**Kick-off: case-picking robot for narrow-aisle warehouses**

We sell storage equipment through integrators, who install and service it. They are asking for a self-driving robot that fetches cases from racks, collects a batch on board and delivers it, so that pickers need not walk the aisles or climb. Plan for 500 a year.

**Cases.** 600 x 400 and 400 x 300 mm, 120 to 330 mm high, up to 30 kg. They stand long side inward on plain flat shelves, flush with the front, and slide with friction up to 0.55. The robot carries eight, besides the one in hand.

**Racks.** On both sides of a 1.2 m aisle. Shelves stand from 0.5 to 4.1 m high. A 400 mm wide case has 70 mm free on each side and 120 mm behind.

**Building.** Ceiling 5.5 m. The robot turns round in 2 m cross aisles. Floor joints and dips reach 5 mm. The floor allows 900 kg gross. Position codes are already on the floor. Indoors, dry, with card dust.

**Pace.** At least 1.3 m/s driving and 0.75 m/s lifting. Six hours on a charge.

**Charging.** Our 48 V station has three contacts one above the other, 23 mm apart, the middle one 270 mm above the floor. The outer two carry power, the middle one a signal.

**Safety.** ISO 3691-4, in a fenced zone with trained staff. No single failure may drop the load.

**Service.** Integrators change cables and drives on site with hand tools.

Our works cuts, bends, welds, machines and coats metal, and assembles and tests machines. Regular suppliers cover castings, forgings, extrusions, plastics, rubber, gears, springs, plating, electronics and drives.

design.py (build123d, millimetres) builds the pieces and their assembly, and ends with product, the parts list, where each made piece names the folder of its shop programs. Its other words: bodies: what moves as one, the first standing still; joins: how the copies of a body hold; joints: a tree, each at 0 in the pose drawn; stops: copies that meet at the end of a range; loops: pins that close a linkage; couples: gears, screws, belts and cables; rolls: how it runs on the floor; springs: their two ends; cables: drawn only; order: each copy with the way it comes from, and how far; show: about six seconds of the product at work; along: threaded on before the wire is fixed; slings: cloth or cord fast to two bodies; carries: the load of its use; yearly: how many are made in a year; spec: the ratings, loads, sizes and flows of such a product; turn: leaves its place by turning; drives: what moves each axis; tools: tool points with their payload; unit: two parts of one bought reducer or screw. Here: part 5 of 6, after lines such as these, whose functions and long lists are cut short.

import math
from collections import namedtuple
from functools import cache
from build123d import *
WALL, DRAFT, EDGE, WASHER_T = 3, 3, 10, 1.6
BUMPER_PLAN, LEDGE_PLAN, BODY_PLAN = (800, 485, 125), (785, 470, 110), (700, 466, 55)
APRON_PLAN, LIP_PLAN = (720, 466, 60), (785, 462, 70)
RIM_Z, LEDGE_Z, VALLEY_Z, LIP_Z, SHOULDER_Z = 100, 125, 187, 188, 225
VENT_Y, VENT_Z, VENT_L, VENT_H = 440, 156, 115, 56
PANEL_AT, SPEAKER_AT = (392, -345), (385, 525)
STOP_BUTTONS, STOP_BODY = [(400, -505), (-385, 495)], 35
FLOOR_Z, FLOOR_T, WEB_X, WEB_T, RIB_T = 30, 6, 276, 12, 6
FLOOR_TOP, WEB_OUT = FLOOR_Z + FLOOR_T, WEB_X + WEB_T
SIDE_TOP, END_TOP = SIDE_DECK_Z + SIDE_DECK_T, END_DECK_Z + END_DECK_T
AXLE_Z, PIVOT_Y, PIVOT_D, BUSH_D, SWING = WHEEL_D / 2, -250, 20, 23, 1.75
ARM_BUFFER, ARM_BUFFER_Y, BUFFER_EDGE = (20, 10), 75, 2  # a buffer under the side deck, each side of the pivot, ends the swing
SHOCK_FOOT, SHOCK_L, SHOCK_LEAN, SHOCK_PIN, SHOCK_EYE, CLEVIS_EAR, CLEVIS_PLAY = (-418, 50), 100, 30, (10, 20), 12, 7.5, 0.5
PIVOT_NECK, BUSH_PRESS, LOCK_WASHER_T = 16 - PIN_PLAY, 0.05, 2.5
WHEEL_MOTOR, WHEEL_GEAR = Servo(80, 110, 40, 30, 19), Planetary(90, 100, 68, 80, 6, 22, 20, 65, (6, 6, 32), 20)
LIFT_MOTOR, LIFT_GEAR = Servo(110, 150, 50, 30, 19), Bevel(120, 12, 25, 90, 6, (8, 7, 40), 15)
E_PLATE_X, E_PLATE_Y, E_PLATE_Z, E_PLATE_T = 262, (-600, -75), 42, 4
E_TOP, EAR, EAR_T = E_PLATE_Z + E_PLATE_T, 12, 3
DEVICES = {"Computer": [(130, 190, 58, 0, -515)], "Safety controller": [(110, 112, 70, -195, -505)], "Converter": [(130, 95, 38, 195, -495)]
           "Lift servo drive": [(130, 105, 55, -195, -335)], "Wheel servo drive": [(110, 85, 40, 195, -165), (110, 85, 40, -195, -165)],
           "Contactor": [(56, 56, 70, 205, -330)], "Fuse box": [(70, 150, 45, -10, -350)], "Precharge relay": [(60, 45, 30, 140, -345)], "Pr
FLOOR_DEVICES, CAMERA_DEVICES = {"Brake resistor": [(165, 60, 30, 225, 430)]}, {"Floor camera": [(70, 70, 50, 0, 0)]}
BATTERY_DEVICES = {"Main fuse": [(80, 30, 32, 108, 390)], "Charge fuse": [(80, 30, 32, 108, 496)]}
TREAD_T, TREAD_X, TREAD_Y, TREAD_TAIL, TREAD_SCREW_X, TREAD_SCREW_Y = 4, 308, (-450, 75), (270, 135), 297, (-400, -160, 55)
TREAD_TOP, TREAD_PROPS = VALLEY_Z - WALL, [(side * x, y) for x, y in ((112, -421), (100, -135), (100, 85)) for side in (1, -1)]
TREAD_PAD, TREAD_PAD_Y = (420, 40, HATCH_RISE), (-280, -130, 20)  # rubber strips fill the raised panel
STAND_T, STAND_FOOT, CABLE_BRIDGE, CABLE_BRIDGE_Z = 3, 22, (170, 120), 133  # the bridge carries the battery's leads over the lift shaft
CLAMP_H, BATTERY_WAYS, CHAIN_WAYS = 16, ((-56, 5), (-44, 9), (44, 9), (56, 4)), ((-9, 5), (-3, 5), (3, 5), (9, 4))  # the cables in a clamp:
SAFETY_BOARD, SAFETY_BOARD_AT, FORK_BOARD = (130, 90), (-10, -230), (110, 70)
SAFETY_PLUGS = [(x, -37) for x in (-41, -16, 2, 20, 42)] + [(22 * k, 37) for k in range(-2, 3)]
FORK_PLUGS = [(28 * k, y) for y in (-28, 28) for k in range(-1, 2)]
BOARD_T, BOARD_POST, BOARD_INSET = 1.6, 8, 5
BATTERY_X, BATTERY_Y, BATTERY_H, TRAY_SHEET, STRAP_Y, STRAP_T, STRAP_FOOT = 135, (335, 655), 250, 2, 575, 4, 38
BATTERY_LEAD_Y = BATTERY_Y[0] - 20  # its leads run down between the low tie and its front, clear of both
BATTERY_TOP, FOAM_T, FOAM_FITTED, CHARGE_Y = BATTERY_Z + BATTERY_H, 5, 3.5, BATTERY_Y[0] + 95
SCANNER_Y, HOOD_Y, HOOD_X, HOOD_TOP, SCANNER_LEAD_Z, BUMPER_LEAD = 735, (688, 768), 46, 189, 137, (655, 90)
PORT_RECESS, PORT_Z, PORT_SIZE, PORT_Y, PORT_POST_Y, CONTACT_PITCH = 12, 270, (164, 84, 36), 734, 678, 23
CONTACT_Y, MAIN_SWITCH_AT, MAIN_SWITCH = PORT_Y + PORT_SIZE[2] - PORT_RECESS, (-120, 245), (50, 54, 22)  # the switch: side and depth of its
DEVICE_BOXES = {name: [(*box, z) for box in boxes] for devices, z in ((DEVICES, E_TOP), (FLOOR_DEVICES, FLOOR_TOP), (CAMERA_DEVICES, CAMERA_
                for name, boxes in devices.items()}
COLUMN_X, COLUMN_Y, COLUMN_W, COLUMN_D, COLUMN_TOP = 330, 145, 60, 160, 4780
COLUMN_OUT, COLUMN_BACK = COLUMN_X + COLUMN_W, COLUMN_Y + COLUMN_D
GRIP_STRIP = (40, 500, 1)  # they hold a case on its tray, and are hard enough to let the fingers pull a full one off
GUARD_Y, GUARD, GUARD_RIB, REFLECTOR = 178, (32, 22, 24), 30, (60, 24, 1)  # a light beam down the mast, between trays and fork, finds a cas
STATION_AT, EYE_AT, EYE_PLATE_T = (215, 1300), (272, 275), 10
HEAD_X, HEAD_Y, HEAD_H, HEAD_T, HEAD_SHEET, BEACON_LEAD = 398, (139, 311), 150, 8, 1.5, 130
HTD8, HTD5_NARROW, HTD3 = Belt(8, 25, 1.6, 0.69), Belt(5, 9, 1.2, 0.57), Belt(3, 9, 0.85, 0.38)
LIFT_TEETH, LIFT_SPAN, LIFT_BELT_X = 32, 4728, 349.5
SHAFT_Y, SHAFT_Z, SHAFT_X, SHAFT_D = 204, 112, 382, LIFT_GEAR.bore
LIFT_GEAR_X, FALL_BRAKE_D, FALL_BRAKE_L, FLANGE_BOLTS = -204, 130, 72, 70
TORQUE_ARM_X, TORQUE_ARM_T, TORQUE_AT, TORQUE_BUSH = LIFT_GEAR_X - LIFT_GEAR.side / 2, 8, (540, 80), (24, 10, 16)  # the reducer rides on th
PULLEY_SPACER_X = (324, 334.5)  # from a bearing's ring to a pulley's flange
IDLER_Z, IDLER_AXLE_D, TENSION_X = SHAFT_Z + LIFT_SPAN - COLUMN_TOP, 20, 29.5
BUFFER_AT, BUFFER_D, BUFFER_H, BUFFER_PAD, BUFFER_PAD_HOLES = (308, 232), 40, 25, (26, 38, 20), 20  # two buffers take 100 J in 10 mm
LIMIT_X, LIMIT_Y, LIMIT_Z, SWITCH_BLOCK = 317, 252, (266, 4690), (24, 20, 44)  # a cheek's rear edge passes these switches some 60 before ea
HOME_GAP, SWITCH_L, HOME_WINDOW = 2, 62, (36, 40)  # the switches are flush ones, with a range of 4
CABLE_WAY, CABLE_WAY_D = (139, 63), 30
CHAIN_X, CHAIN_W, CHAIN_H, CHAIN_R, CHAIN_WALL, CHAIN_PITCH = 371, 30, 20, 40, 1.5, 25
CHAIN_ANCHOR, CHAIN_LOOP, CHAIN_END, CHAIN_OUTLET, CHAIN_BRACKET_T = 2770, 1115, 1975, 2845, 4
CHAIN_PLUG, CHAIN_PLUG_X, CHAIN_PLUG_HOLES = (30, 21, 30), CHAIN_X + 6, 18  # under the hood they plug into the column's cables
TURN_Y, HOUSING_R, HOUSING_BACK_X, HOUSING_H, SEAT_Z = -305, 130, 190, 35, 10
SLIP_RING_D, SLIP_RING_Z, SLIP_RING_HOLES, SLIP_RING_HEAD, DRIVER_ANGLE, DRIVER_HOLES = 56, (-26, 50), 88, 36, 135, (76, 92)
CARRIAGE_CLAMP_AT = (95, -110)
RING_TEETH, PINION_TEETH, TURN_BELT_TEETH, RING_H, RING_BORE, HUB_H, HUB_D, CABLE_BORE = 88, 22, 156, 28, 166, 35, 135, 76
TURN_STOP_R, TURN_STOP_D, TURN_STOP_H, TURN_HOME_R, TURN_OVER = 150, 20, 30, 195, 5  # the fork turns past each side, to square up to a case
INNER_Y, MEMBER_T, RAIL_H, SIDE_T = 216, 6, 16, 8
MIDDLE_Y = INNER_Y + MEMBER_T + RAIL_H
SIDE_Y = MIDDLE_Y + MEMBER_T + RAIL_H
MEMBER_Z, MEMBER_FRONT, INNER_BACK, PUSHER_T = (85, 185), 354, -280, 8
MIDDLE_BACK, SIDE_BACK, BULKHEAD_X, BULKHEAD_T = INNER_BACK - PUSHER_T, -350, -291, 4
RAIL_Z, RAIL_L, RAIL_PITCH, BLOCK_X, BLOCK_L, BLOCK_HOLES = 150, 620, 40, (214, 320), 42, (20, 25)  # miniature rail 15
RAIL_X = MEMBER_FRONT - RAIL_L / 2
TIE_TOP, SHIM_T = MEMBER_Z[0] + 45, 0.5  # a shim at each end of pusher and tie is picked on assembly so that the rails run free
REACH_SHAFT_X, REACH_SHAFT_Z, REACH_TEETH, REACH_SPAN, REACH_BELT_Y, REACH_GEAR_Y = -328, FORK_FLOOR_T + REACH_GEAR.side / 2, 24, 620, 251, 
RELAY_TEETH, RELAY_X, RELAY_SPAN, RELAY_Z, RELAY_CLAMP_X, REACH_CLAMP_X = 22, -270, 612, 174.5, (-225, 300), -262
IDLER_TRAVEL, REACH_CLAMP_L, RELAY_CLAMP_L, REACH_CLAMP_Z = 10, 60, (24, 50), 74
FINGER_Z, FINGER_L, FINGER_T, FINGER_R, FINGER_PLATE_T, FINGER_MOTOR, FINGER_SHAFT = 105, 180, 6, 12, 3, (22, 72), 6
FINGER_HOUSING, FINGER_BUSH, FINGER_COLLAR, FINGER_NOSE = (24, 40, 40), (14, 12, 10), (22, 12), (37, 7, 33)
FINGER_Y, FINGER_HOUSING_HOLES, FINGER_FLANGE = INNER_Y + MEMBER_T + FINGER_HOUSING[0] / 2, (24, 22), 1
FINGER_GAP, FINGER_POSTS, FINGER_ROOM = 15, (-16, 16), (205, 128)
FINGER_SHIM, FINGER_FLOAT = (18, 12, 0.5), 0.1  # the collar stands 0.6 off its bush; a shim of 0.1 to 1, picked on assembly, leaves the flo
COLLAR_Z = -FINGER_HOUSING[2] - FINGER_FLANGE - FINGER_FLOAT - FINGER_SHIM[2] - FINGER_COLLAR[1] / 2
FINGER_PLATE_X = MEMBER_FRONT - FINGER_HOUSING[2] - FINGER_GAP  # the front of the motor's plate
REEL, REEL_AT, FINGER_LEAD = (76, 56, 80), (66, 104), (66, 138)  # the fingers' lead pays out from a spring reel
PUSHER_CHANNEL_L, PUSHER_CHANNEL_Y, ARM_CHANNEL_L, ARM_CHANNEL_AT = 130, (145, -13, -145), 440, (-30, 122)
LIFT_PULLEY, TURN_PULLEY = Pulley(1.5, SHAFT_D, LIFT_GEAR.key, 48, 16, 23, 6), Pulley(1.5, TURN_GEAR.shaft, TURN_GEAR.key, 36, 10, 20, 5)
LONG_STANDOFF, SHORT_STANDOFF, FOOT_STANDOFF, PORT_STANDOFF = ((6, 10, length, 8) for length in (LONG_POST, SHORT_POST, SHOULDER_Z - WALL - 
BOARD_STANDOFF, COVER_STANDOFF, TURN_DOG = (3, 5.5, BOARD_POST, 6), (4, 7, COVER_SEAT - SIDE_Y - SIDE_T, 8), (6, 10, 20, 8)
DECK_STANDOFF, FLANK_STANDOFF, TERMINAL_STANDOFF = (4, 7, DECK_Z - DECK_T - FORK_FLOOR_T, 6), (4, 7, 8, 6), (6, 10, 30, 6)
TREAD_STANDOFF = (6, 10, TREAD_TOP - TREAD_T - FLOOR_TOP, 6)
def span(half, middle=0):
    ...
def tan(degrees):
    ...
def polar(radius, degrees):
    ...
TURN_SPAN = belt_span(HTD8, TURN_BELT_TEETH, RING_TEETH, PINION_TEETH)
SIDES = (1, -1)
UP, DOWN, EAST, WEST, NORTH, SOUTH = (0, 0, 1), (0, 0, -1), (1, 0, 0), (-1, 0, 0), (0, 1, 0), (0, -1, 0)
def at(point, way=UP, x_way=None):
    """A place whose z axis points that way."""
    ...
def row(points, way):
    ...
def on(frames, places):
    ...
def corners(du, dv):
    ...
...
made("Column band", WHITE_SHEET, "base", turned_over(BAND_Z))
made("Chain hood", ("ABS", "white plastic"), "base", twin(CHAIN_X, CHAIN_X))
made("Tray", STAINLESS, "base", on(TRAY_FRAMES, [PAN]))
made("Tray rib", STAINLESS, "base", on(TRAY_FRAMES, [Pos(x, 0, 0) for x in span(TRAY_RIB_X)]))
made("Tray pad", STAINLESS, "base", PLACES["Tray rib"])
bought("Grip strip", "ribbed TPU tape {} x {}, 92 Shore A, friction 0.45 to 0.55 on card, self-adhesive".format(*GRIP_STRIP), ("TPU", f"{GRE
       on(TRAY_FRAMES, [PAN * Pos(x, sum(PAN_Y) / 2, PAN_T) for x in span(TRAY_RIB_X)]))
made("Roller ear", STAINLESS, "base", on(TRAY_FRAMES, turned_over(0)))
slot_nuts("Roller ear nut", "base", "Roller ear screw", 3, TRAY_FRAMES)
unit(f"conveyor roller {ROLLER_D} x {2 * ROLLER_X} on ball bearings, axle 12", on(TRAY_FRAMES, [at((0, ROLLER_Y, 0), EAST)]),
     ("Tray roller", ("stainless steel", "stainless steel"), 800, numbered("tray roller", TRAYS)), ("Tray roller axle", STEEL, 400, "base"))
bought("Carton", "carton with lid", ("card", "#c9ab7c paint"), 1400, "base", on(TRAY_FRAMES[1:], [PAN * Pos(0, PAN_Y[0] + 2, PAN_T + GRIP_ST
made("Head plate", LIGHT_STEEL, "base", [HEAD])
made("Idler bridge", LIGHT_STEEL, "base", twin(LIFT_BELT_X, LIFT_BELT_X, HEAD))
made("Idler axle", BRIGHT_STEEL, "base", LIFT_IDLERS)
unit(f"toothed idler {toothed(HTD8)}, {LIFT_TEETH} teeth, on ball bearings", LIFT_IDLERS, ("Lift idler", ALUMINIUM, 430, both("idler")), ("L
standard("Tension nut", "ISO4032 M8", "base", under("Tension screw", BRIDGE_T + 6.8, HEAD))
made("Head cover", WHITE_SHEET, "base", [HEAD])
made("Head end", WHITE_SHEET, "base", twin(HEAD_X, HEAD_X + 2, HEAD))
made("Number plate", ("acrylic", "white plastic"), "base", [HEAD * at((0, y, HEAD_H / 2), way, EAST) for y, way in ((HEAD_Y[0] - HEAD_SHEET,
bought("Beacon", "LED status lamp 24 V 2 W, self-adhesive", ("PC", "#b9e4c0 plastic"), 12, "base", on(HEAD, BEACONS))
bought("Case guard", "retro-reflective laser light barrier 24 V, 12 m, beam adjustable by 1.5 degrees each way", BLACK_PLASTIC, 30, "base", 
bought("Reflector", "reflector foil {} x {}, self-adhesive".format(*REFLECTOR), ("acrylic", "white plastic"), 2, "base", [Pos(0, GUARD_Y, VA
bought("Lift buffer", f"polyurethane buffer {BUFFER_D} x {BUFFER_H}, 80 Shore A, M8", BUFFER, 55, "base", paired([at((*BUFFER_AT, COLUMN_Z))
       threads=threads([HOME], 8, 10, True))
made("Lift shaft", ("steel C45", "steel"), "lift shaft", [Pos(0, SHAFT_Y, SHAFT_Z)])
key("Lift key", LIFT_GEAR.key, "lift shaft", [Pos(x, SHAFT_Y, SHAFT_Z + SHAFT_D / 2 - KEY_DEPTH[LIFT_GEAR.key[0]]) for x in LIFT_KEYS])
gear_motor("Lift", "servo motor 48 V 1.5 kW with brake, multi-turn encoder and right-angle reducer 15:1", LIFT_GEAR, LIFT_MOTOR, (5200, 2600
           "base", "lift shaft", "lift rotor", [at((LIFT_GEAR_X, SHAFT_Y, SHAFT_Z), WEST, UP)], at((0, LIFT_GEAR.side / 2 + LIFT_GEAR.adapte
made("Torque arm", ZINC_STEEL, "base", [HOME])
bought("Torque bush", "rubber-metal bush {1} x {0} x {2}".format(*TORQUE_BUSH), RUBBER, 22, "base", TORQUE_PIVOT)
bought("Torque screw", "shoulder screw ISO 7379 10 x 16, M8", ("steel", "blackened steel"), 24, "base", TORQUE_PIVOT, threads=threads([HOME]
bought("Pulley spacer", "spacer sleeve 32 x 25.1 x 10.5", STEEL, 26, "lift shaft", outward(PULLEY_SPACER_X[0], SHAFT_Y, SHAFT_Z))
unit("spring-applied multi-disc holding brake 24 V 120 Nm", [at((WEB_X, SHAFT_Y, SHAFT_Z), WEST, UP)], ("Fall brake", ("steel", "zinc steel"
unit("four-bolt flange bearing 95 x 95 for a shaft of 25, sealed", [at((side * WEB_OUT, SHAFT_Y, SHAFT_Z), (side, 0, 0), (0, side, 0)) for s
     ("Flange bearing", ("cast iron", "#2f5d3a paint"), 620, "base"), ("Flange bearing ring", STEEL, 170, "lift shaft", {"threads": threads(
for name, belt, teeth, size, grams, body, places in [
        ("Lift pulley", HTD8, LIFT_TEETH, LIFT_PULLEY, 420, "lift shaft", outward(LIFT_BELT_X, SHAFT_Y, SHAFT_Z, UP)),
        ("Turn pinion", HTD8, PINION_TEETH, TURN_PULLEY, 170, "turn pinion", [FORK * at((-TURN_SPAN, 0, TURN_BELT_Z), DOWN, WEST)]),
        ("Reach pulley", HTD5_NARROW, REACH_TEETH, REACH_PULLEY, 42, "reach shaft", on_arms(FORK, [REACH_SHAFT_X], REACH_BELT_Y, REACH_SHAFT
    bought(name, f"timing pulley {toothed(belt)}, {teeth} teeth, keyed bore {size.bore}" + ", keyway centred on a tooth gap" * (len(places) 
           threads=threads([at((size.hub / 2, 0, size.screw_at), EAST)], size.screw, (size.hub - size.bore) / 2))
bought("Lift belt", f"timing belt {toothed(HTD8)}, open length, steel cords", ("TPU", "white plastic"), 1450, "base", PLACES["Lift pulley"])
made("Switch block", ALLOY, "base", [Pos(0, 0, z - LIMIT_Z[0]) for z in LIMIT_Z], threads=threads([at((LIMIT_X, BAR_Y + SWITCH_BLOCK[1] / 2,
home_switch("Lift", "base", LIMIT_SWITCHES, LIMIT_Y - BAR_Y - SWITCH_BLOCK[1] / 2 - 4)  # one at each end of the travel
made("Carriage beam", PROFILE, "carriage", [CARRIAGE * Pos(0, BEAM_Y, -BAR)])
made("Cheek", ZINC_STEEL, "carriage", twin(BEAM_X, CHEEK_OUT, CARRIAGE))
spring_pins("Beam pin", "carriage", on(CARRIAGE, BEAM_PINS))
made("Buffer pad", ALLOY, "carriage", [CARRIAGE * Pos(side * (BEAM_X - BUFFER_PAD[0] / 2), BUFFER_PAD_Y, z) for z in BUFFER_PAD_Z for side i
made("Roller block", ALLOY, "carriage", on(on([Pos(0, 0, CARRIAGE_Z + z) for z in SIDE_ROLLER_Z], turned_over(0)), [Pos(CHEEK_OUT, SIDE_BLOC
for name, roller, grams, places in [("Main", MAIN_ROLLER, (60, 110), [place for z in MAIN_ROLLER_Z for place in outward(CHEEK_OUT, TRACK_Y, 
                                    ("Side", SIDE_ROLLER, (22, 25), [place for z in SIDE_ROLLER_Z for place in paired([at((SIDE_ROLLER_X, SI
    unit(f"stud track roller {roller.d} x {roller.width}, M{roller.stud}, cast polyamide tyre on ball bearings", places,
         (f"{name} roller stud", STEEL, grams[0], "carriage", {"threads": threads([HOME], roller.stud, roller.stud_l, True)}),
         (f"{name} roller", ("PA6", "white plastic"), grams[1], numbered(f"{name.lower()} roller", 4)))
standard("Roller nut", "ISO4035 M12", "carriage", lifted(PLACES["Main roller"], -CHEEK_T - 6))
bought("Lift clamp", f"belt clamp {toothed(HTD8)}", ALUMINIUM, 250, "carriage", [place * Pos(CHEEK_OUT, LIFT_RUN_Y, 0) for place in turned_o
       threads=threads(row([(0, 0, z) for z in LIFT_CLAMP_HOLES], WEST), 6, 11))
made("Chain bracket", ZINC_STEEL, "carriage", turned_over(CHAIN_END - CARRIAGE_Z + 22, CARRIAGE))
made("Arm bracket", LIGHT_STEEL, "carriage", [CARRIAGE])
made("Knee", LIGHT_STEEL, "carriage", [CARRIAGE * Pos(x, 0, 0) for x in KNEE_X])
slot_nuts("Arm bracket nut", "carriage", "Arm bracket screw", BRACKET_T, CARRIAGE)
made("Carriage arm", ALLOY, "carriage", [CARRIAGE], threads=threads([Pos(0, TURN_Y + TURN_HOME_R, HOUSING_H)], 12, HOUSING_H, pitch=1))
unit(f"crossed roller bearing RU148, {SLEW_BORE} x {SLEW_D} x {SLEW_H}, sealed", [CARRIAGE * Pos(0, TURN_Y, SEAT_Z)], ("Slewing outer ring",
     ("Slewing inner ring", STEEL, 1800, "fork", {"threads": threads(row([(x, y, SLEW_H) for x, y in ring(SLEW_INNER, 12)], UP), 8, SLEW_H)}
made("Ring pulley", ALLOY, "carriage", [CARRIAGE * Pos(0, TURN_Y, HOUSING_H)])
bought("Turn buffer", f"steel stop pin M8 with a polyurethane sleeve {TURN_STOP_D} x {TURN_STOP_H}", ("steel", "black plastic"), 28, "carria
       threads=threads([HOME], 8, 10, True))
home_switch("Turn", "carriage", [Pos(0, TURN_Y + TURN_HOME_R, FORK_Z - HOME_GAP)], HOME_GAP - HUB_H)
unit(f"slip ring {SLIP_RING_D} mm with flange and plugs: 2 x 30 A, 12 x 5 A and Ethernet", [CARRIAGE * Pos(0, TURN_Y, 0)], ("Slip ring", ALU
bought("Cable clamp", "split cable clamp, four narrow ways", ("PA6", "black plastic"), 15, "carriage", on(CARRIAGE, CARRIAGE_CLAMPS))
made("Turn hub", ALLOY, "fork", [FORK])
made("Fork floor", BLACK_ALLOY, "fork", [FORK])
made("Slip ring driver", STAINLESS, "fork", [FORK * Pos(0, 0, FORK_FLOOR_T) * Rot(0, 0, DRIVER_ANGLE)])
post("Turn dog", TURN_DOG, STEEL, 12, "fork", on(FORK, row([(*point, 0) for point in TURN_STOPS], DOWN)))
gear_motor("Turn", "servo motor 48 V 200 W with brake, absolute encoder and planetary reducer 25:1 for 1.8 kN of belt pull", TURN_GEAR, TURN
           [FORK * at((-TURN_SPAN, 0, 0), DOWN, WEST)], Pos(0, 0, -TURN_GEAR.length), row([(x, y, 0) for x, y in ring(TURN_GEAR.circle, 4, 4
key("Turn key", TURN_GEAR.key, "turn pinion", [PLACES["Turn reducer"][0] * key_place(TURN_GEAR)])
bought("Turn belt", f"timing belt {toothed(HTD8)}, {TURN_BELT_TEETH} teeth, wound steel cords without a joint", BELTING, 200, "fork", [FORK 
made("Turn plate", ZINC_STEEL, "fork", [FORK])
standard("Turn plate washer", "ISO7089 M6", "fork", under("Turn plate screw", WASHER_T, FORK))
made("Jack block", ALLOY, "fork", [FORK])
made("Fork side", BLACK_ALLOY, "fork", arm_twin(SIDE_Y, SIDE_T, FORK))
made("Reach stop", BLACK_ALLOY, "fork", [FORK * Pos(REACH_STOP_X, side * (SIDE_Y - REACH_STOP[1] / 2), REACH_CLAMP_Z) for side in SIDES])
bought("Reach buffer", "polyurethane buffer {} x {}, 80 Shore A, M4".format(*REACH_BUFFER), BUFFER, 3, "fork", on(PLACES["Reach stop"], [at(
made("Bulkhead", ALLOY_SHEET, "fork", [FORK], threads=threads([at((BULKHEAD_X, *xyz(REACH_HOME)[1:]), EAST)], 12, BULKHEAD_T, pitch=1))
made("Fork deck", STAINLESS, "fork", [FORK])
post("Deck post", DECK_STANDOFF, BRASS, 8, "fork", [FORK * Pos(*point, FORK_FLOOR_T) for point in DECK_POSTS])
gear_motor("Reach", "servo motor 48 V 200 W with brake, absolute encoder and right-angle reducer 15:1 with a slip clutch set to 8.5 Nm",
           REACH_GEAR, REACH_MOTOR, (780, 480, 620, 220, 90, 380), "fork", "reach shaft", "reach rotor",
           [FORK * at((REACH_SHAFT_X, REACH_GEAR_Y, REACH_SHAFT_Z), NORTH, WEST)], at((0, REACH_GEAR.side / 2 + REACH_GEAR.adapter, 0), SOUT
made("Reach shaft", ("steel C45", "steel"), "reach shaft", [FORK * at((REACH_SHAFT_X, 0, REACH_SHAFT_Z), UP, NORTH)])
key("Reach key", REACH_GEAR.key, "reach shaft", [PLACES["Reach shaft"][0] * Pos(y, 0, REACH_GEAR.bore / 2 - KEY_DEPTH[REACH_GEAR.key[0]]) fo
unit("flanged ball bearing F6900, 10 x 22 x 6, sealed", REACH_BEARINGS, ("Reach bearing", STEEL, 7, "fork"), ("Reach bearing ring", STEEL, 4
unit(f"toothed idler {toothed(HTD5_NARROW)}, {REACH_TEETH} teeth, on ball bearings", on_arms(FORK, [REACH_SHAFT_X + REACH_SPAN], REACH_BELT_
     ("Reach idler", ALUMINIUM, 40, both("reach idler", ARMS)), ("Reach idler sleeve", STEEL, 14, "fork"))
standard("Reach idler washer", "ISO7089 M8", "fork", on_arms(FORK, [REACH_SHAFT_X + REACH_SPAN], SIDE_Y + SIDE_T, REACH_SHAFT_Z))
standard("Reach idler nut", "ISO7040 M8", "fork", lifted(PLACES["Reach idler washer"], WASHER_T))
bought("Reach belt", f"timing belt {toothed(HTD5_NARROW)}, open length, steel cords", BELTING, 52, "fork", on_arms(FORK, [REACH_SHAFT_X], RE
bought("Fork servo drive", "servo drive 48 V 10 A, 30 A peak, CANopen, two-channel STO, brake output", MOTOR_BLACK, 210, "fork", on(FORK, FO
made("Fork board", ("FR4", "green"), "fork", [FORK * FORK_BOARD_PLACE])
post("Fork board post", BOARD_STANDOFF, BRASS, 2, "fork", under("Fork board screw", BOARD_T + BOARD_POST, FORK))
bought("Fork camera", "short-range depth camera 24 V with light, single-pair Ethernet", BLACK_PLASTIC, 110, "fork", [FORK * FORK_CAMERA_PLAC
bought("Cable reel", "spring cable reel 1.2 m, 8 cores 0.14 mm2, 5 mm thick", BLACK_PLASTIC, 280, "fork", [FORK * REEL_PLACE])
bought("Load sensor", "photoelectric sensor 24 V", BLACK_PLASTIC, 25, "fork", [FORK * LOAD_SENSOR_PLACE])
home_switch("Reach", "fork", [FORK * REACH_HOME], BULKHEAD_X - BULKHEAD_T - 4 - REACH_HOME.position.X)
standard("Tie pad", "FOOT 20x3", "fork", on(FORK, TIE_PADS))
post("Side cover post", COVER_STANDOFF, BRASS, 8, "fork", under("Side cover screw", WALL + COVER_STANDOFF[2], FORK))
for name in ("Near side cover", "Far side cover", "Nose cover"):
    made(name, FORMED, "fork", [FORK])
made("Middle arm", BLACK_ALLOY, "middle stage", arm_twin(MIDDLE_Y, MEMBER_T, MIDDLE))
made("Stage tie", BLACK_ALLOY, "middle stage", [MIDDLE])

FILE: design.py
made("Tie shim", STAINLESS, "middle stage", arm_twin(MIDDLE_Y - SHIM_T, SHIM_T, MIDDLE))
made("Inner arm", BLACK_ALLOY, "inner stage", arm_twin(INNER_Y, MEMBER_T, INNER))
made("Pusher", BLACK_ALLOY, "inner stage", [INNER])
made("Pusher shim", STAINLESS, "inner stage", arm_twin(INNER_Y - SHIM_T, SHIM_T, INNER))
made("Pusher channel", BLACK_ALLOY, "inner stage", on(INNER, PUSHER_CHANNELS))
made("Arm channel", BLACK_ALLOY, "inner stage", on(INNER, ARM_CHANNELS))
bought("Lead bush", f"strain relief bush 10 x 6 for a wall of {PUSHER_T}", RUBBER, 1, "inner stage", [INNER * at((INNER_BACK, *FINGER_LEAD), WEST)])
GUIDE = f"miniature profile rail 15 x {RAIL_L} with two blocks"
BLOCK = {"threads": threads(row([(u, v, RAIL_H) for u, v in corners(*BLOCK_HOLES)], UP), 3, 5)}
bought("Middle rail", GUIDE, STEEL, 640, "middle stage", on_arms(MIDDLE, [RAIL_X], MIDDLE_Y + MEMBER_T, RAIL_Z))
bought("Side block", GUIDE, STEEL, 60, "fork", on_arms(FORK, BLOCK_X, MIDDLE_Y + MEMBER_T, RAIL_Z), **BLOCK)
bought("Inner rail", GUIDE, STEEL, 640, "inner stage", on_arms(INNER, [RAIL_X], INNER_Y + MEMBER_T, RAIL_Z))
bought("Middle block", GUIDE, STEEL, 60, "middle stage", on_arms(MIDDLE, BLOCK_X, INNER_Y + MEMBER_T, RAIL_Z), **BLOCK)
bought("Reach clamp", f"belt clamp {toothed(HTD5_NARROW)}", ALUMINIUM, 55, "middle stage", on(MIDDLE * Pos(REACH_CLAMP_X, 0, 0), ENDS),
       threads=threads(row([(x, MIDDLE_Y + MEMBER_T, REACH_CLAMP_Z) for x in span(12)], SOUTH), 4, 12))
RELAYS = [MIDDLE * Pos(RELAY_X, side * (MIDDLE_Y + MEMBER_T / 2), RELAY_Z) for side in SIDES]
bought("Relay belt", f"timing belt {toothed(HTD3)}, open length, steel cords", BELTING, 30, "middle stage", RELAYS)
unit(f"toothed idler {toothed(HTD3)}, {RELAY_TEETH} teeth, on ball bearings", on(RELAYS, [HOME, Pos(RELAY_SPAN, 0, 0)]),
     ("Relay idler", ALUMINIUM, 10, numbered("relay idler", 4)), ("Relay idler sleeve", STEEL, 3, "middle stage"))
made("Idler strap", STAINLESS, "middle stage", [MIDDLE * at((x, side * (MIDDLE_Y + MEMBER_T / 2), MEMBER_Z[1]), UP, (way, 0, 0)) for side in SIDES for x, way in RELAY_IDLERS])
CLAMP = {"threads": threads(row([(x, 0, 0) for x in span(7)], SOUTH), 3, 5)}
bought("Side clamp", f"belt clamp {toothed(HTD3)}, two jaws and a tensioning screw", ALUMINIUM, 24, "fork", on(FORK * Pos(RELAY_CLAMP_X[1], 0, RELAY_Z), on(ENDS[::-1], [Pos(0, -SIDE_Y, 0)])), **CLAMP)
bought("Inner clamp", f"belt clamp {toothed(HTD3)}", ALUMINIUM, 11, "inner stage", on(INNER * Pos(RELAY_CLAMP_X[0], 0, RELAY_Z), on(ENDS, [Pos(0, INNER_Y + MEMBER_T, 0)])), **CLAMP)

# Fingers
TIPS, FINGERS = [INNER * at((MEMBER_FRONT, side * FINGER_Y, FINGER_Z), EAST, (0, -side, 0)) for side in SIDES], both("finger", ARMS)
FINGER_MOTORS = lifted(TIPS, FINGER_PLATE_X - FINGER_PLATE_T - MEMBER_FRONT)
FINGER_DRIVE = "planetary gear motor 22 mm, 24 V 6 W, 30 rpm, 0.6 Nm, with an absolute angle sensor on its output shaft"
bought("Finger motor", FINGER_DRIVE, ("steel", "black paint"), 125, "inner stage", FINGER_MOTORS, threads=threads(row([(0, y, 0) for y in span(8)], UP), 3, 6))
bought("Finger shaft", FINGER_DRIVE, STEEL, 6, FINGERS, FINGER_MOTORS)
made("Finger housing", ALLOY, "inner stage", TIPS)
bought("Finger bush", "flanged composite bush {1} x {0} x {2}".format(*FINGER_BUSH), ("bronze", "bronze"), 5, "inner stage", on(TIPS, [HOME, at((0, 0, -FINGER_HOUSING[2]), DOWN)]))
made("Finger spindle", STAINLESS, FINGERS, TIPS)
made("Finger", STAINLESS, FINGERS, lifted(TIPS, FINGER_FLANGE))
bought("Finger collar", f"shaft collar DIN 705 A {FINGER_BUSH[1]}, tapped M4", STEEL, 24, FINGERS, lifted(TIPS, COLLAR_Z),
       threads=threads([at((-FINGER_COLLAR[0] / 2, 0, 0), WEST)], 4, (FINGER_COLLAR[0] - FINGER_BUSH[1]) / 2))
made("Finger plate", STAINLESS, "inner stage", FINGER_MOTORS)
bought("Finger shim", "shim ring DIN 988 {1} x {0} x {2}".format(*FINGER_SHIM), STEEL, 0.6, FINGERS, lifted(TIPS, COLLAR_Z + FINGER_COLLAR[1] / 2))
bought("Finger spacer", f"spacer sleeve 6 x 3.2 x {FINGER_GAP}", STEEL, 2, "inner stage", under("Finger post screw", FINGER_PLATE_T + FINGER_GAP, INNER))

# Screws; those that turn with a shaft or swing with an arm are named.
MOVING_SCREWS = {"Wheel reducer screw": both("swing arm"), "Wheel screw": both("wheel"), "Bearing set screw": "lift shaft", "Lift pulley set screw": "lift shaft",
                 "Turn pulley set screw": "turn pinion", "Reach pulley set screw": "reach shaft", "Finger set screw": FINGERS}

for body, frames, jobs in [("base", HOME, BASE_SCREWS), ("base", TRAY_FRAMES, TRAY_SCREWS), ("base", HEAD, HEAD_SCREWS), ("carriage", CARRIAGE, CARRIAGE_SCREWS),
                           ("fork", FORK, FORK_SCREWS), ("middle stage", MIDDLE, MIDDLE_SCREWS), ("inner stage", INNER, INNER_SCREWS)]:
    for name, job in jobs.items():
        standard(name, f"{job.head} M{job.d}x{job.length}", MOVING_SCREWS.get(name, body), on(frames, job.places))


def copies(name, piece):
    return [place * piece for place in PLACES[name]]


def screws(name):
    return copies(name, make_screw(*SCREWS[name][:3]))


# ---------------------------------------------------------------- cables
LINK_FRAMES = {"carriage": CARRIAGE, "fork": FORK, "inner stage": INNER}
RED, ORANGE, GREEN = "red rubber", "orange rubber", "green rubber"


def cable(d, *route, finish="black rubber"):
    """A cable past these corners, rounded at three diameters. A body's name says what carries the corners after it."""
    body, bends = "base", []
    for item in route:
        if isinstance(item, str):
            body = item
        else:
            bends.append((body, (LINK_FRAMES.get(body, HOME) * Pos(*item)).position))
    ways = [(b - a).normalized() for (_, a), (_, b) in zip(bends, bends[1:])]
    backs = [0] + [3.1 * d * tan(before.get_angle(after) / 2) for before, after in zip(ways, ways[1:])] + [0]
    through = []
    for k, way in enumerate(ways):
        (first, a), (second, b) = bends[k:k + 2]
        share = min(1, ((b - a).length - 1) / max(backs[k] + backs[k + 1], 1))
        through += [[first, xyz(a + way * backs[k] * share), xyz(way)], [second, xyz(b - way * backs[k + 1] * share), xyz(way)]]
    return {"d": d, "finish": finish, "through": through}


def socket(name, along, level, k=0):
    """A socket on top of a device in the base, and the corner over it at that level."""
    length, _, height, x, y, floor = DEVICE_BOXES[name][k]
    return [(x + along, y + length / 2 - 10, z) for z in (floor + height, level)]


def into(*where):
    return socket(*where)[::-1]


def plug(k, level):
    """The corner over a plug of the safety board, and the plug."""
    return [(SAFETY_BOARD_AT[0] + SAFETY_PLUGS[k][0], SAFETY_BOARD_AT[1] + SAFETY_PLUGS[k][1], z) for z in (level, E_TOP + BOARD_POST + BOARD_T)]


def fork_plug(k, off=30):
    return [tuple((FORK_BOARD_PLACE * Pos(*FORK_PLUGS[k], z)).position) for z in (off, BOARD_T)]


def fork_socket(k, along):
    return [tuple((FORK_DRIVE_PLACES[k] * Pos(along, FORK_DRIVE[0] / 2 - 10, FORK_DRIVE[2] + z)).position) for z in (26, 0)]


def pole(k, level):
    return [(60 * k, BATTERY_Y[0] + 35, z) for z in (BATTERY_TOP + 14, level)]


def over_bridge(x):
    """Down the battery's front, through the clamp over the lift shaft, and on through the cross rib."""
    return [(x, BATTERY_LEAD_Y, 334), (x, BATTERY_LEAD_Y, CABLE_BRIDGE_Z + CLAMP_H / 2), (x, -150, CABLE_BRIDGE_Z + CLAMP_H / 2)]


def main_switch(side):
    """A terminal on top of the main switch, and the corner over it."""
    return [(MAIN_SWITCH_AT[0] + 12 * side, PORT_POST_Y + 36, MAIN_SWITCH_AT[1] + z) for z in (MAIN_SWITCH[0] / 2, 68)]


def terminal(k):
    return 7 * k, CONTACT_Y - TERMINAL_STANDOFF[2] - 1, PORT_Z + CONTACT_PITCH * k


def behind(place, depth):
    return [tuple((place * Pos(0, 0, -z)).position) for z in (0, depth)]


def sided(side, *points):
    return [(side * x, y, z) for x, y, z in points]


def up_column(side, lane, way, rise):
    """Past the floor camera, through the cross rib and the web, and up into the column's front hollow."""
    return sided(side, (lane[0], -140, lane[1]), (lane[0], 122, lane[1]), (240, *way), (rise[0], *way), (*rise, 150))


def to_chain_plug(side, lane=0):
    """Up the column, and into the back of the chain's socket."""
    x = CHAIN_PLUG_X - 3 + lane
    return sided(side, (x, 163, 2700), (x, 176, CHAIN_OUTLET), (x, COLUMN_Y + 5, CHAIN_OUTLET))


def chain_cable(side, k, **more):
    """From the plug through the anchor's clamp, round the chain's loop, through the clamp at its end, and along the carriage to the slip ring."""
    (lane, d), fixed, x, (clamp_x, clamp_y), low = CHAIN_WAYS[k], COLUMN_Y - CHAIN_H / 2, CHAIN_X, CARRIAGE_CLAMP_AT, -CLAMP_H / 2
    loop = [(x, fixed - CHAIN_R + y, CHAIN_LOOP + z) for y, z in (polar(CHAIN_R / math.cos(math.radians(11.25)), -11.25 - 22.5 * n) for n in range(8))]
    column = [(x, fixed, CHAIN_OUTLET - CHAIN_PLUG[2] / 2), *loop]
    carriage = [(x, fixed - 2 * CHAIN_R, 175), (341, 108, 175), (341, 108, 10), (336, 74 - lane, -35), (214, 74 - lane, -35), (214, -45 - lane, -20), (clamp_x, -45 - lane, low),
                (clamp_x, clamp_y - 60, low), (75, TURN_Y - lane, -16), (SLIP_RING_D / 2 - 1 - lane, TURN_Y - lane, -16)]
    return cable(d, *sided(side, *[(u + lane, y, z) for u, y, z in column]), "carriage", *sided(side, *[(u + lane, y, z) for u, y, z in carriage]), **more)


ROTOR = -SLIP_RING_HEAD / 2  # the side of the slip ring's head where the fork's cables start
CAMERA_BACK = FORK_CAMERA_PLACE.position.X - FORK_CAMERA[1] / 2
POWER_CABLES = [
    cable(9, *pole(1, 350), *into("Main fuse", -5, 350), finish=RED),
    cable(9, *socket("Main fuse", 5, 352), (60, 470, 348), (-108, 600, 330), *main_switch(1)[::-1], finish=RED),
    cable(9, *main_switch(-1), (-120, 600, 318), (-100, 420, 334), (44, 362, 334), *over_bridge(44), *into("Contactor", -18, 150), finish=RED),
    cable(9, *socket("Contactor", 12, 160), *into("Fuse box", 50, 160), finish=RED),
    cable(6, *socket("Contactor", -8, 140), *into("Fuse box", 63, 140), finish=RED),
    cable(5, *socket("Fuse box", 57, 116), *into("Precharge relay", -14, 116)),
    cable(3, *socket("Precharge relay", -6, 96), *into("Precharge resistor", 5, 96), finish=RED),
    cable(3, *socket("Precharge resistor", -5, 132), *into("Contactor", 20, 132), finish=RED),
    cable(9, *pole(-1, 334), *over_bridge(-44), *into("Fuse box", -34, 141)),
    cable(12, *socket("Fuse box", -62, 146), *into("Lift servo drive", 36, 146)),
    *[cable(9, *socket("Fuse box", along, 146), *into("Wheel servo drive", side * 30, 146, k)) for k, (side, along) in enumerate(zip(SIDES, (36, -48)))],
    cable(6, *socket("Fuse box", 22, 128), *into("Converter", 25, 128)),
    cable(6, *socket("Converter", -25, 105), (100, -400, 105), *plug(4, 105)),
    cable(8, terminal(1), (30, 700, PORT_Z + 30), (60, 640, 330), (113, 580, 346), *into("Charge fuse", 5, 346), finish=RED),
    cable(8, *socket("Charge fuse", -5, 346), (60, 526, 346), (60, 500, 295), (60, CHARGE_Y + 11, 295), finish=RED),
    cable(8, terminal(-1), (-35, 700, PORT_Z - CONTACT_PITCH), (-45, 668, 318), (-60, 530, 318), (-60, 480, 295), (-60, CHARGE_Y + 11, 295)),
    cable(4, terminal(0), (0, 705, PORT_Z), (0, 668, PORT_Z + 15), (0, 666, 312), (0, 520, 312), (0, 480, 295), (0, CHARGE_Y + 11, 295)),
    cable(6, *socket("Brake resistor", 0, 170), (180, 100, 170), (-60, -110, 170), *into("Lift servo drive", 6, 170)),
    cable(8, *socket("Fuse box", 8, 125), (50, -250, 125), *up_column(1, (50, 92), (133, 63), (377, 160)), *to_chain_plug(1)), chain_cable(1, 1, finish=RED), chain_cable(1, 2),
    cable(8, "fork", (ROTOR, -9, 24), (-150, -20, 24), (-305, -24, 24), (-350, -70, 24), (-350, -110, 40), *fork_socket(1, 20)),
    cable(6, "fork", *fork_socket(1, -22)[::-1], *fork_socket(0, 22))]
MOTOR_CABLES = [
    *[line for k, (side, arm) in enumerate(zip(SIDES, both("swing arm"))) for line in (
        cable(8, arm, *sided(side, (174, -50, AXLE_Z), (174, -76, AXLE_Z), (190, -80, 160)), "base", *into("Wheel servo drive", side * 17, 160, k), finish=ORANGE),
        cable(4, arm, *sided(side, (136, -40, AXLE_Z), (136, -70, AXLE_Z), (150, -80, 125)), "base", *into("Wheel servo drive", side * -2, 125, k)),
        cable(5, arm, *sided(side, (107, -46, AXLE_Z), (107, -80, AXLE_Z), (125, -105, 114)), "base", *into("Wheel servo drive", side * -16, 114, k), finish=GREEN))],
    cable(11, (LIFT_GEAR_X, 408, 177), (LIFT_GEAR_X, 408, 215), (-165, 320, 215), (-133, 255, 184), (-135, 200, 170), (-135, -200, 170), *into("Lift servo drive", -8, 170), finish=ORANGE),
    cable(4, (LIFT_GEAR_X, 450, 167), (LIFT_GEAR_X, 450, 195), (-235, 400, 195), (-235, 230, 178), (-235, 145, 176), (-235, 105, 169), (-235, -200, 169), *into("Lift servo drive", -22, 169)),
    cable(5, (LIFT_GEAR_X, 485, 173), (LIFT_GEAR_X, 485, 200), (-245, 420, 200), (-245, 230, 178), (-245, 145, 176), (-245, 105, 169), (-245, -200, 169), *into("Lift servo drive", -34, 169), finish=GREEN),
    cable(5, (WEB_X - FALL_BRAKE_L, SHAFT_Y, 160), (120, SHAFT_Y, 160), (60, 130, 170), (34, -100, 170), *plug(9, 170)),
    cable(6, "fork", (-TURN_SPAN - 40, 0, 106), (-TURN_SPAN - 56, 0, 106), (-425, -90, 106), (-385, -130, 92), fork_socket(1, 5)[1], finish=ORANGE),
    cable(4, "fork", (-TURN_SPAN, -30, 138), (-TURN_SPAN, -70, 138), (-365, -134, 120), *fork_socket(1, -4)),
    cable(4, "fork", (-TURN_SPAN - 36, 0, 161), (-TURN_SPAN - 55, 0, 161), (-425, -70, 160), (-370, -142, 135), *fork_socket(1, -12), finish=GREEN),
    cable(6, "fork", (REACH_SHAFT_X - 40, REACH_GEAR_Y, 116), (-398, REACH_GEAR_Y, 116), (-390, 95, 56), (-354, 50, 56), (-354, -60, 56), (-375, -190, 62), (-375, -200, 92), fork_socket(0, 5)[1], finish=ORANGE),
    cable(4, "fork", (REACH_SHAFT_X - 30, REACH_GEAR_Y, 148), (-385, REACH_GEAR_Y, 148), (-385, 60, 172), (-354, 36, 172), (-354, -205, 172), *fork_socket(0, -2)),
    cable(4, "fork", (REACH_SHAFT_X - 36, REACH_GEAR_Y, 171), (-385, REACH_GEAR_Y, 171), (-380, 70, 178), (-348, 40, 178), (-348, -215, 178), *fork_socket(0, -10), finish=GREEN),
    cable(5, "fork", *fork_plug(3)[::-1], (-345, 20, 140), (-345, REEL_AT[0] - REEL[1] / 2, REEL_AT[1] + 20)),
    cable(5, "fork", (BULKHEAD_X - BULKHEAD_T, *FINGER_LEAD), "inner stage", (INNER_BACK, *FINGER_LEAD)),
    # Between the pusher's channel and the arm's, each finger's lead bows out round the joint's edges.
    *[cable(3.5, "inner stage", (INNER_BACK - 2, FINGER_LEAD[0] + side * 7, FINGER_LEAD[1]), (INNER_BACK - 2, side * 212, FINGER_LEAD[1]), (INNER_BACK - 10, side * 232, FINGER_LEAD[1]), (-271, side * 231, 131),
            *[(x, side * (INNER_Y + MEMBER_T + 2), ARM_CHANNEL_AT[1]) for x in span(ARM_CHANNEL_L / 2 + 6, ARM_CHANNEL_AT[0])],
            (212, side * 230, FINGER_Z + 5), (FINGER_PLATE_X - FINGER_PLATE_T - FINGER_MOTOR[1], side * 230, FINGER_Z + 5)) for side in SIDES]]
SIGNAL_CABLES = [
    cable(6, *socket("Safety controller", 36, 140), *plug(0, 140)), cable(6, *socket("Computer", -30, 128), *plug(1, 128)), cable(4, *socket("Contactor", -12, 138), *plug(3, 138)),
    cable(4, *socket("Precharge relay", 4, 104), *plug(3, 104)), cable(4, *socket("Precharge relay", 13, 134), *into("Contactor", 2, 134)),
    cable(5, *pole(0, 322), (-56, 345, 322), (-56, BATTERY_LEAD_Y, 300), *over_bridge(-56)[1:], *into("Computer", 0, 150)), cable(5, *socket("Floor camera", 15, 168), (20, -100, 168), *into("Computer", 20, 140)),
    cable(4, *pole(0, 316), (56, 345, 316), (56, BATTERY_LEAD_Y, 300), *over_bridge(56)[1:], (215, PANEL_AT[1] + 6, 166), (260, PANEL_AT[1] + 6, 177), (PANEL_AT[0], PANEL_AT[1] + 6, 177), (PANEL_AT[0], PANEL_AT[1] + 2, SHOULDER_Z)),
    cable(5, *socket("Wheel servo drive", -28, 108, 0), *plug(6, 108)), cable(5, *socket("Wheel servo drive", 28, 104, 1), *plug(6, 104)), cable(5, *socket("Lift servo drive", -44, 122), (-120, -215, 122), *plug(6, 122)),
    cable(8, *plug(5, 92)[::-1], *up_column(-1, (50, 92), (133, 63), (377, 160)), *to_chain_plug(-1)), *[chain_cable(-1, k) for k in range(3)],
    cable(8, "fork", (ROTOR, 9, 24), (-308, 8, 24), (-345, 6, 24), (-345, 6, 96), fork_plug(0)[1]),
    cable(4, *socket("Computer", -55, 122), (-60, -300, 122), *up_column(-1, (60, 104), (132, 55.5), (382, 166)), *to_chain_plug(-1, 7), finish=GREEN), chain_cable(-1, 3, finish=GREEN),
    cable(4, "fork", (-ROTOR, 0, 22), (50, 0, 22), (90, -38, 22), (160, -38, 22), (210, -8, 22), (CAMERA_BACK, -8, 22), finish=GREEN),
    *[cable(4, "fork", *fork_plug(2, 22 + 8 * k)[::-1], (-345, -100, 75), *fork_socket(k, 13)) for k in (0, 1)],
    cable(5, (0, -SCANNER_Y + 26, SCANNER_LEAD_Z), (0, -640, SCANNER_LEAD_Z), (-165, -540, 150), *into("Safety controller", 29, 150)),
    cable(5, (0, SCANNER_Y - 26, SCANNER_LEAD_Z), (0, 666, SCANNER_LEAD_Z), (155, 666, SCANNER_LEAD_Z), (155, 520, 170), (155, -380, 170), *into("Safety controller", 22, 170)),
    cable(4, *behind(ENDS[1] * BUMPER_LEAD_PLACE, 51), (-215, -BUMPER_LEAD[0], BUMPER_LEAD[1]), (-215, -620, BUMPER_LEAD[1]), (-215, -610, 145), *into("Safety controller", -20, 145)),
    cable(4, *behind(BUMPER_LEAD_PLACE, 51), (215, *BUMPER_LEAD), (200, 620, BUMPER_LEAD[1]), (165, 520, 170), (165, -390, 170), *into("Safety controller", 15, 170)),
    cable(4, (*STOP_BUTTONS[0], SHOULDER_Z - STOP_BODY), (*STOP_BUTTONS[0], 156), (-150, -505, 156), *into("Safety controller", 8, 156)),
    cable(4, (*STOP_BUTTONS[1], SHOULDER_Z - STOP_BODY), (*STOP_BUTTONS[1], 156), (-290, 525, 156), (-146, 525, 156), (-146, 400, 178), (-146, 145, 176), (-146, 105, 170), (-146, -400, 170), *into("Safety controller", 1, 170)),
    *[cable(4, *sided(side, (COLUMN_OUT, *STATION_AT), (370.2, *STATION_AT), (370.2, STATION_AT[0], 1250), (370.2, 166, 1150)), *up_column(side, (42, 104), (139, 72), (372, 166))[::-1],
            (-90, -300, 135), *into("Safety controller", -10 + side * 3, 135)) for side in SIDES],
    *[cable(4, *behind(panel, SHOULDER_Z - 177), *sided(side, (260, PANEL_AT[1], 177), (225, PANEL_AT[1], 164)), *into("Safety controller", -30 + side * 3, 164)) for side, panel in zip(SIDES, DECK_PANELS)],
    cable(4, *[(LIMIT_X, LIMIT_Y + y, LIMIT_Z[0]) for y in (62, 85)], (312, 350, 205), (250, 330, 200), (185, 280, 180), (184, 105, 170), (180, -400, 170), *into("Safety controller", -37, 160)),
    cable(4, *[(LIMIT_X, LIMIT_Y + y, LIMIT_Z[1]) for y in (62, 80)], (280, 325, LIMIT_Z[1] + 15), (200, 230, COLUMN_TOP - 55), (200, 230, COLUMN_TOP + 40), (200, 155, COLUMN_TOP + 40),
          (377, 158, COLUMN_TOP + 40), (377, 158, COLUMN_TOP - 30), (372, 154, COLUMN_TOP - 150), *up_column(1, (60, 104), (146, 63), (372, 154))[::-1], (-100, -330, 146), *into("Safety controller", -44, 146)),
    cable(4, (0, GUARD_Y + 6, COLUMN_TOP + HEAD_T + GUARD[2]), (0, GUARD_Y + 6, COLUMN_TOP + 55), (-200, 155, COLUMN_TOP + 40), (-377, 158, COLUMN_TOP + 40), (-377, 158, COLUMN_TOP - 30),
          (-372, 154, COLUMN_TOP - 150), *up_column(-1, (52, 116), (140, 63), (372, 154))[::-1], (-100, -330, 152), *into("Safety controller", -15, 152)),
    cable(4, "carriage", (0, TURN_Y + TURN_HOME_R, HOUSING_H + HUB_H - HOME_GAP - SWITCH_L), (0, TURN_Y + TURN_HOME_R, -20), (0, TURN_Y + SLIP_RING_D / 2, -20)),
    cable(4, "fork", (0, ROTOR, 22), (0, -40, 22), (-150, -8, 22), (-343, -6, 20), (-343, -12, 80), *fork_plug(1)),
    cable(4, "fork", (CAMERA_BACK, 8, 22), (210, 8, 22), (150, 54, 22), (-60, 54, 22), (-150, 24, 22), (-345, 22, 22), (-342, 0, 80), *fork_plug(5)),
    cable(4, "fork", (109, 8, 24), (40, 46, 23), (-60, 46, 23), (-200, 30, 18), (-312, 30, 18), (-340, -2, 18), (-340, -15, 80), *fork_plug(1, 26)),
    cable(4, "fork", (INNER_BACK - HOME_GAP - SWITCH_L, 86, 165), (-364, 86, 165), (-368, 55, 170), (-345, 30, 170), *fork_plug(4))]
LAMP_CABLES = [
    *[cable(4, *behind(lamp, 36), (math.copysign(300, lamp.position.X), -540, 150 + 6 * k), (-10, -420, 150 + 6 * k), *plug(2, 150 + 6 * k)) for k, lamp in enumerate(HEAD_LAMPS)],
    *[cable(4, *behind(lamp, 70), *sided(side, (240, 620, 202), (150, 610, 202), (151, 320, 190), (100, 210, 171), (10, -100, 171)), *plug(7, 171)) for side, lamp in zip(SIDES, TAIL_LAMPS)],
    cable(4, (*SPEAKER_AT, SHOULDER_Z), (*SPEAKER_AT, 195), (175, 480, 195), (175, 210, 172), (20, -100, 166), *plug(7, 166)),
    *[cable(4, *plug(8, 80)[::-1], *up_column(side, (42, 80), (139, 54), (382, 154)), *sided(side, (383, 153, COLUMN_TOP - 150), (380, 162, COLUMN_TOP - 30), (380, 162, COLUMN_TOP + 50),
            (378, 183, COLUMN_TOP + 100), (378, 183, COLUMN_TOP + BEACON_LEAD), (378, HEAD_Y[0] - HEAD_SHEET, COLUMN_TOP + BEACON_LEAD))) for side in SIDES],
    *[cable(3, *sided(side, *[(x, y, COLUMN_TOP + BEACON_LEAD) for x, y in ((378, HEAD_Y[0] - HEAD_SHEET), (378, 155), (392, 185), (392, 260), (378, 295), (378, HEAD_Y[1] + HEAD_SHEET))])) for side in SIDES]]


if __name__ == "__main__":
    assembly = Compound(children=[
        *copies("Floor plate", make_floor_plate()),  # Floor plate
        *copies("Web", make_web()),  # Web
        *copies("Cross rib", make_cross_rib()),  # Cross rib
        *copies("Outrigger", make_outrigger()),  # Outrigger
        *copies("Short rib", make_short_rib()),  # Short rib
        *copies("Side deck", make_side_deck()),  # Side deck
        *copies("Right side deck", make_right_side_deck()),  # Right side deck
        *copies("End deck", make_end_deck()),  # End deck
        *copies("Front deck", make_front_deck()),  # Front deck
        *copies("End skirt", make_end_skirt()),  # End skirt
        *copies("Side skirt", make_side_skirt()),  # Side skirt
        *copies("Battery tray", make_battery_tray()),  # Battery tray
        *copies("Port plate", make_port_plate()),  # Port plate
        *copies("Bumper rail", make_bumper_rail()),  # Bumper rail
        *copies("Castor plate", make_castor_plate()),  # Castor plate
        *copies("Castor fork", make_castor_fork()),  # Castor fork
        *copies("Castor spacer", make_castor_spacer()),  # Castor spacer
        *copies("Castor wheel", make_castor_wheel()),  # Castor wheel
        *copies("Swing arm", make_swing_arm()),  # Swing arm
        *copies("Arm boss", make_arm_boss()),  # Arm boss
        *copies("Shock lug", make_shock_lug()),  # Shock lug
        *copies("Shock absorber", make_shock_case()),  # Shock absorber
        *copies("Shock rod", make_shock_rod()),  # Shock rod
        *copies("Shock spring", make_shock_spring()),  # Shock spring
        *copies("Shock pin", make_shoulder_screw(*SHOCK_PIN)),  # Shock pin
        *copies("Pivot bush", make_bush(BUSH_D, PIVOT_D, 20, 30, 1.5)),  # Pivot bush
        *copies("Pivot pin", make_pivot_pin()),  # Pivot pin
        *copies("Pivot lug", make_pivot_lug()),  # Pivot lug
        *copies("Arm buffer", make_buffer(*ARM_BUFFER, 6)),  # Arm buffer
        *copies("Pivot washer", make_sleeve(24, 8.4, 2)),  # Pivot washer
        *copies("Wheel reducer", make_reducer(WHEEL_GEAR, WHEEL_MOTOR)),  # Wheel reducer
        *copies("Wheel reducer output", make_reducer_output(WHEEL_GEAR, WHEEL_MOTOR)),  # Wheel reducer output
        *copies("Wheel stator", make_stator(WHEEL_MOTOR)),  # Wheel stator
        *copies("Wheel rotor", make_rotor(WHEEL_MOTOR, 30)),  # Wheel rotor
        *copies("Wheel encoder", make_encoder(WHEEL_MOTOR)),  # Wheel encoder
        *copies("Wheel brake", make_brake(WHEEL_MOTOR)),  # Wheel brake
        *copies("Wheel key", make_key(WHEEL_GEAR.key)),  # Wheel key
        *copies("Wheel hub", make_wheel_hub()),  # Wheel hub
        *copies("Tyre", make_tyre()),  # Tyre
        *copies("Wheel washer", make_sleeve(32, 8.4, 2)),  # Wheel washer
        *copies("Wheel lock washer", make_sleeve(13.5, 8.7, LOCK_WASHER_T)),  # Wheel lock washer
        *copies("Electrical plate", make_electrical_plate()),  # Electrical plate
        *copies("Plate spacer", make_sleeve(14, 6.4, E_PLATE_Z - FLOOR_TOP)),  # Plate spacer
        *copies("Computer", make_device(*DEVICES["Computer"][0][:3], 16)),  # Computer
        *copies("Safety controller", make_device(*DEVICES["Safety controller"][0][:3])),  # Safety controller
        *copies("Converter", make_device(*DEVICES["Converter"][0][:3], 9)),  # Converter
        *copies("Lift servo drive", make_device(*DEVICES["Lift servo drive"][0][:3], 10)),  # Lift servo drive
        *copies("Wheel servo drive", make_device(*DEVICES["Wheel servo drive"][0][:3], 8)),  # Wheel servo drive
        *copies("Contactor", make_device(*DEVICES["Contactor"][0][:3])),  # Contactor
        *copies("Main fuse", make_device(*BATTERY_DEVICES["Main fuse"][0][:3])),  # Main fuse
        *copies("Charge fuse", make_device(*BATTERY_DEVICES["Charge fuse"][0][:3])),  # Charge fuse
        *copies("Fuse box", make_device(*DEVICES["Fuse box"][0][:3])),  # Fuse box
        *copies("Precharge relay", make_device(*DEVICES["Precharge relay"][0][:3])),  # Precharge relay
        *copies("Precharge resistor", make_device(*DEVICES["Precharge resistor"][0][:3], 3)),  # Precharge resistor
        *copies("Brake resistor", make_device(*FLOOR_DEVICES["Brake resistor"][0][:3], 6)),  # Brake resistor
        *copies("Floor camera", make_device(*CAMERA_DEVICES["Floor camera"][0][:3])),  # Floor camera
        *copies("Main switch", make_main_switch()),  # Main switch
        *copies("Camera stand", make_camera_stand()),  # Camera stand
        *copies("Cable bridge", make_cable_bridge()),  # Cable bridge
        *copies("Deck plate", make_deck_plate()),  # Deck plate
        *copies("Deck spacer", make_sleeve(12, 4.3, TREAD_TOP - TREAD_T - SIDE_TOP)),  # Deck spacer
        *copies("Deck prop", make_post(*TREAD_STANDOFF)),  # Deck prop
        *copies("Deck pad", make_strip(*TREAD_PAD)),  # Deck pad
        *copies("Lead clamp", make_cable_clamp(BATTERY_WAYS)),  # Lead clamp
        *copies("Edge strip", make_edge_strip()),  # Edge strip
        *copies("Rib strip", make_rib_strip()),  # Rib strip
        *copies("Safety board", make_safety_board()),  # Safety board
        *copies("Safety board post", make_post(*BOARD_STANDOFF)),  # Safety board post
        *copies("Battery", make_battery()),  # Battery
        *copies("Battery pad", make_battery_pad()),  # Battery pad
        *copies("Battery strap", make_battery_strap()),  # Battery strap
        *copies("Port post", make_post(*PORT_STANDOFF)),  # Port post
        *copies("Charging block", make_charging_block()),  # Charging block
        *copies("Charging contact", make_charging_contact()),  # Charging contact
        *copies("Terminal post", make_post(*TERMINAL_STANDOFF)),  # Terminal post
        *copies("Terminal washer", make_sleeve(14, 6.4, WASHER_T)),  # Terminal washer
        *copies("Scanner hood", make_scanner_hood()),  # Scanner hood
        *copies("Hood grommet", make_grommet(10, 7, 2)),  # Hood grommet
        *copies("Web grommet", make_grommet(CABLE_WAY_D, 26, WEB_T)),  # Web grommet
        *copies("Scanner", make_scanner()),  # Scanner
        *copies("Scanner window", make_scanner_window()),  # Scanner window
        *copies("Front cover", make_front_cover()),  # Front cover
        *copies("Middle cover", make_middle_cover()),  # Middle cover
        *copies("Tail apron", make_tail_apron()),  # Tail apron
        *copies("Rear cover", make_rear_cover()),  # Rear cover
        *copies("Long post", make_post(*LONG_STANDOFF)),  # Long post
        *copies("Front cover washer", make_sleeve(12, 6.4, WASHER_T)),  # Front cover washer
        *copies("Front ledge washer", make_sleeve(12, 6.4, WASHER_T)),  # Front ledge washer
        *copies("Middle cover washer", make_sleeve(12, 6.4, WASHER_T)),  # Middle cover washer
        *copies("Apron washer", make_sleeve(12, 6.4, WASHER_T)),  # Apron washer
        *copies("Rear cover washer", make_sleeve(12, 6.4, WASHER_T)),  # Rear cover washer
        *copies("Port washer", make_sleeve(12, 6.4, WASHER_T)),  # Port washer
        *copies("Short post", make_post(*SHORT_STANDOFF)),  # Short post
        *copies("Foot post", make_post(*FOOT_STANDOFF)),  # Foot post
        *copies("Flank post", make_post(*FLANK_STANDOFF)),  # Flank post
        *copies("Bumper", make_bumper()),  # Bumper
        *copies("Stop button", make_stop_button()),  # Stop button
        *copies("Stop button head", make_stop_head(40)),  # Stop button head
        *copies("Stop button nut", make_nut(22, 27, 5)),  # Stop button nut
        *copies("Head lamp", make_lamp_strip(BODY_PLAN[0] - 3)),  # Head lamp
        *copies("Tail lamp", make_lamp_strip(LIP_PLAN[0])),  # Tail lamp
        *copies("Vent", make_pad(VENT_L, VENT_H, 10, slots=6)),  # Vent
        *copies("Keypad", make_pad(40, 110, 6, buttons=3)),  # Keypad
        *copies("Sounder", make_pad(56, 56, 20, slots=5)),  # Sounder
        *copies("Left column", make_left_column()),  # Left column

        *copies("Right column", make_right_column()),  # Right column
        *copies("Crossbar", make_crossbar()),  # Crossbar
        *copies("Low tie", make_low_tie()),  # Low tie
        *copies("Crossbar pin", make_spring_pin()),  # Crossbar pin
        *copies("Foot pin", make_spring_pin()),  # Foot pin
        *copies("Foot plate", make_foot_plate()),  # Foot plate
        *copies("Foot gusset", make_foot_gusset()),  # Foot gusset
        *copies("Foot shim", make_foot_shim()),  # Foot shim
        *copies("Gusset nut", make_nut(6, 10, 5.2)),  # Gusset nut
        *copies("Foot back", make_foot_back()),  # Foot back
        *copies("Drive cover", make_drive_cover()),  # Drive cover
        *copies("Drive cover nut", make_slot_nut()),  # Drive cover nut
        *copies("Lashing eye", make_eye()),  # Lashing eye
        *copies("Eye plate", make_eye_plate()),  # Eye plate
        *copies("Column sleeve", make_column_sleeve()),  # Column sleeve
        *copies("Stop station", make_stop_station()),  # Stop station
        *copies("Stop station head", make_stop_head(32)),  # Stop station head
        *copies("Cable chain", make_cable_chain()),  # Cable chain
        *copies("Chain plug", make_chain_plug()),  # Chain plug
        *copies("Chain clamp", make_chain_clamp()),  # Chain clamp
        *copies("Chain guide", make_chain_guide()),  # Chain guide
        *copies("Column band", make_column_band()),  # Column band
        *copies("Chain hood", make_chain_hood()),  # Chain hood
        *copies("Tray", make_tray()),  # Tray
        *copies("Tray rib", make_tray_rib()),  # Tray rib
        *copies("Tray pad", make_tray_pad()),  # Tray pad
        *copies("Grip strip", make_strip(*GRIP_STRIP)),  # Grip strip
        *copies("Roller ear", make_roller_ear()),  # Roller ear
        *copies("Roller ear nut", make_slot_nut()),  # Roller ear nut
        *copies("Tray roller", make_tray_roller()),  # Tray roller
        *copies("Tray roller axle", make_tray_roller_axle()),  # Tray roller axle
        *copies("Carton", make_carton()),  # Carton
        *copies("Head plate", make_head_plate()),  # Head plate
        *copies("Idler bridge", make_idler_bridge()),  # Idler bridge
        *copies("Idler axle", make_idler_axle()),  # Idler axle
        *copies("Lift idler", make_idler(HTD8, LIFT_TEETH, 1.5, 30)),  # Lift idler
        *copies("Lift idler sleeve", make_idler_sleeve(IDLER_AXLE_D, 30, *span(TENSION_X - 4))),  # Lift idler sleeve
        *copies("Tension nut", make_nut(8, 13, 6.8)),  # Tension nut
        *copies("Head cover", make_head_cover()),  # Head cover
        *copies("Head end", make_head_end()),  # Head end
        *copies("Number plate", make_number_plate()),  # Number plate
        *copies("Beacon", make_pad(124, 22, 8)),  # Beacon
        *copies("Case guard", make_device(*GUARD)),  # Case guard
        *copies("Reflector", make_strip(*REFLECTOR)),  # Reflector
        *copies("Lift buffer", make_buffer(BUFFER_D, BUFFER_H, 8)),  # Lift buffer
        *copies("Lift shaft", make_lift_shaft()),  # Lift shaft
        *copies("Lift key", make_key(LIFT_GEAR.key)),  # Lift key
        *copies("Lift reducer", make_bevel_case(LIFT_GEAR, LIFT_MOTOR)),  # Lift reducer
        *copies("Lift reducer output", make_bevel_output(LIFT_GEAR, 0)),  # Lift reducer output
        *copies("Lift stator", make_stator(LIFT_MOTOR)),  # Lift stator
        *copies("Lift rotor", make_rotor(LIFT_MOTOR, 29.8)),  # Lift rotor
        *copies("Lift encoder", make_encoder(LIFT_MOTOR)),  # Lift encoder
        *copies("Lift brake", make_brake(LIFT_MOTOR)),  # Lift brake
        *copies("Torque arm", make_torque_arm()),  # Torque arm
        *copies("Torque bush", make_sleeve(TORQUE_BUSH[0] + BUSH_PRESS, *TORQUE_BUSH[1:])),  # Torque bush
        *copies("Torque screw", make_shoulder_screw(*TORQUE_BUSH[1:])),  # Torque screw
        *copies("Pulley spacer", make_sleeve(32, SHAFT_D + 0.1, PULLEY_SPACER_X[1] - PULLEY_SPACER_X[0])),  # Pulley spacer
        *copies("Fall brake", make_fall_brake()),  # Fall brake
        *copies("Fall brake disc", make_fall_brake_disc()),  # Fall brake disc
        *copies("Flange bearing", make_flange_housing()),  # Flange bearing
        *copies("Flange bearing ring", make_flange_ring()),  # Flange bearing ring
        *copies("Lift pulley", make_pulley(HTD8, LIFT_TEETH, *LIFT_PULLEY)),  # Lift pulley
        *copies("Turn pinion", make_pulley(HTD8, PINION_TEETH, *TURN_PULLEY)),  # Turn pinion
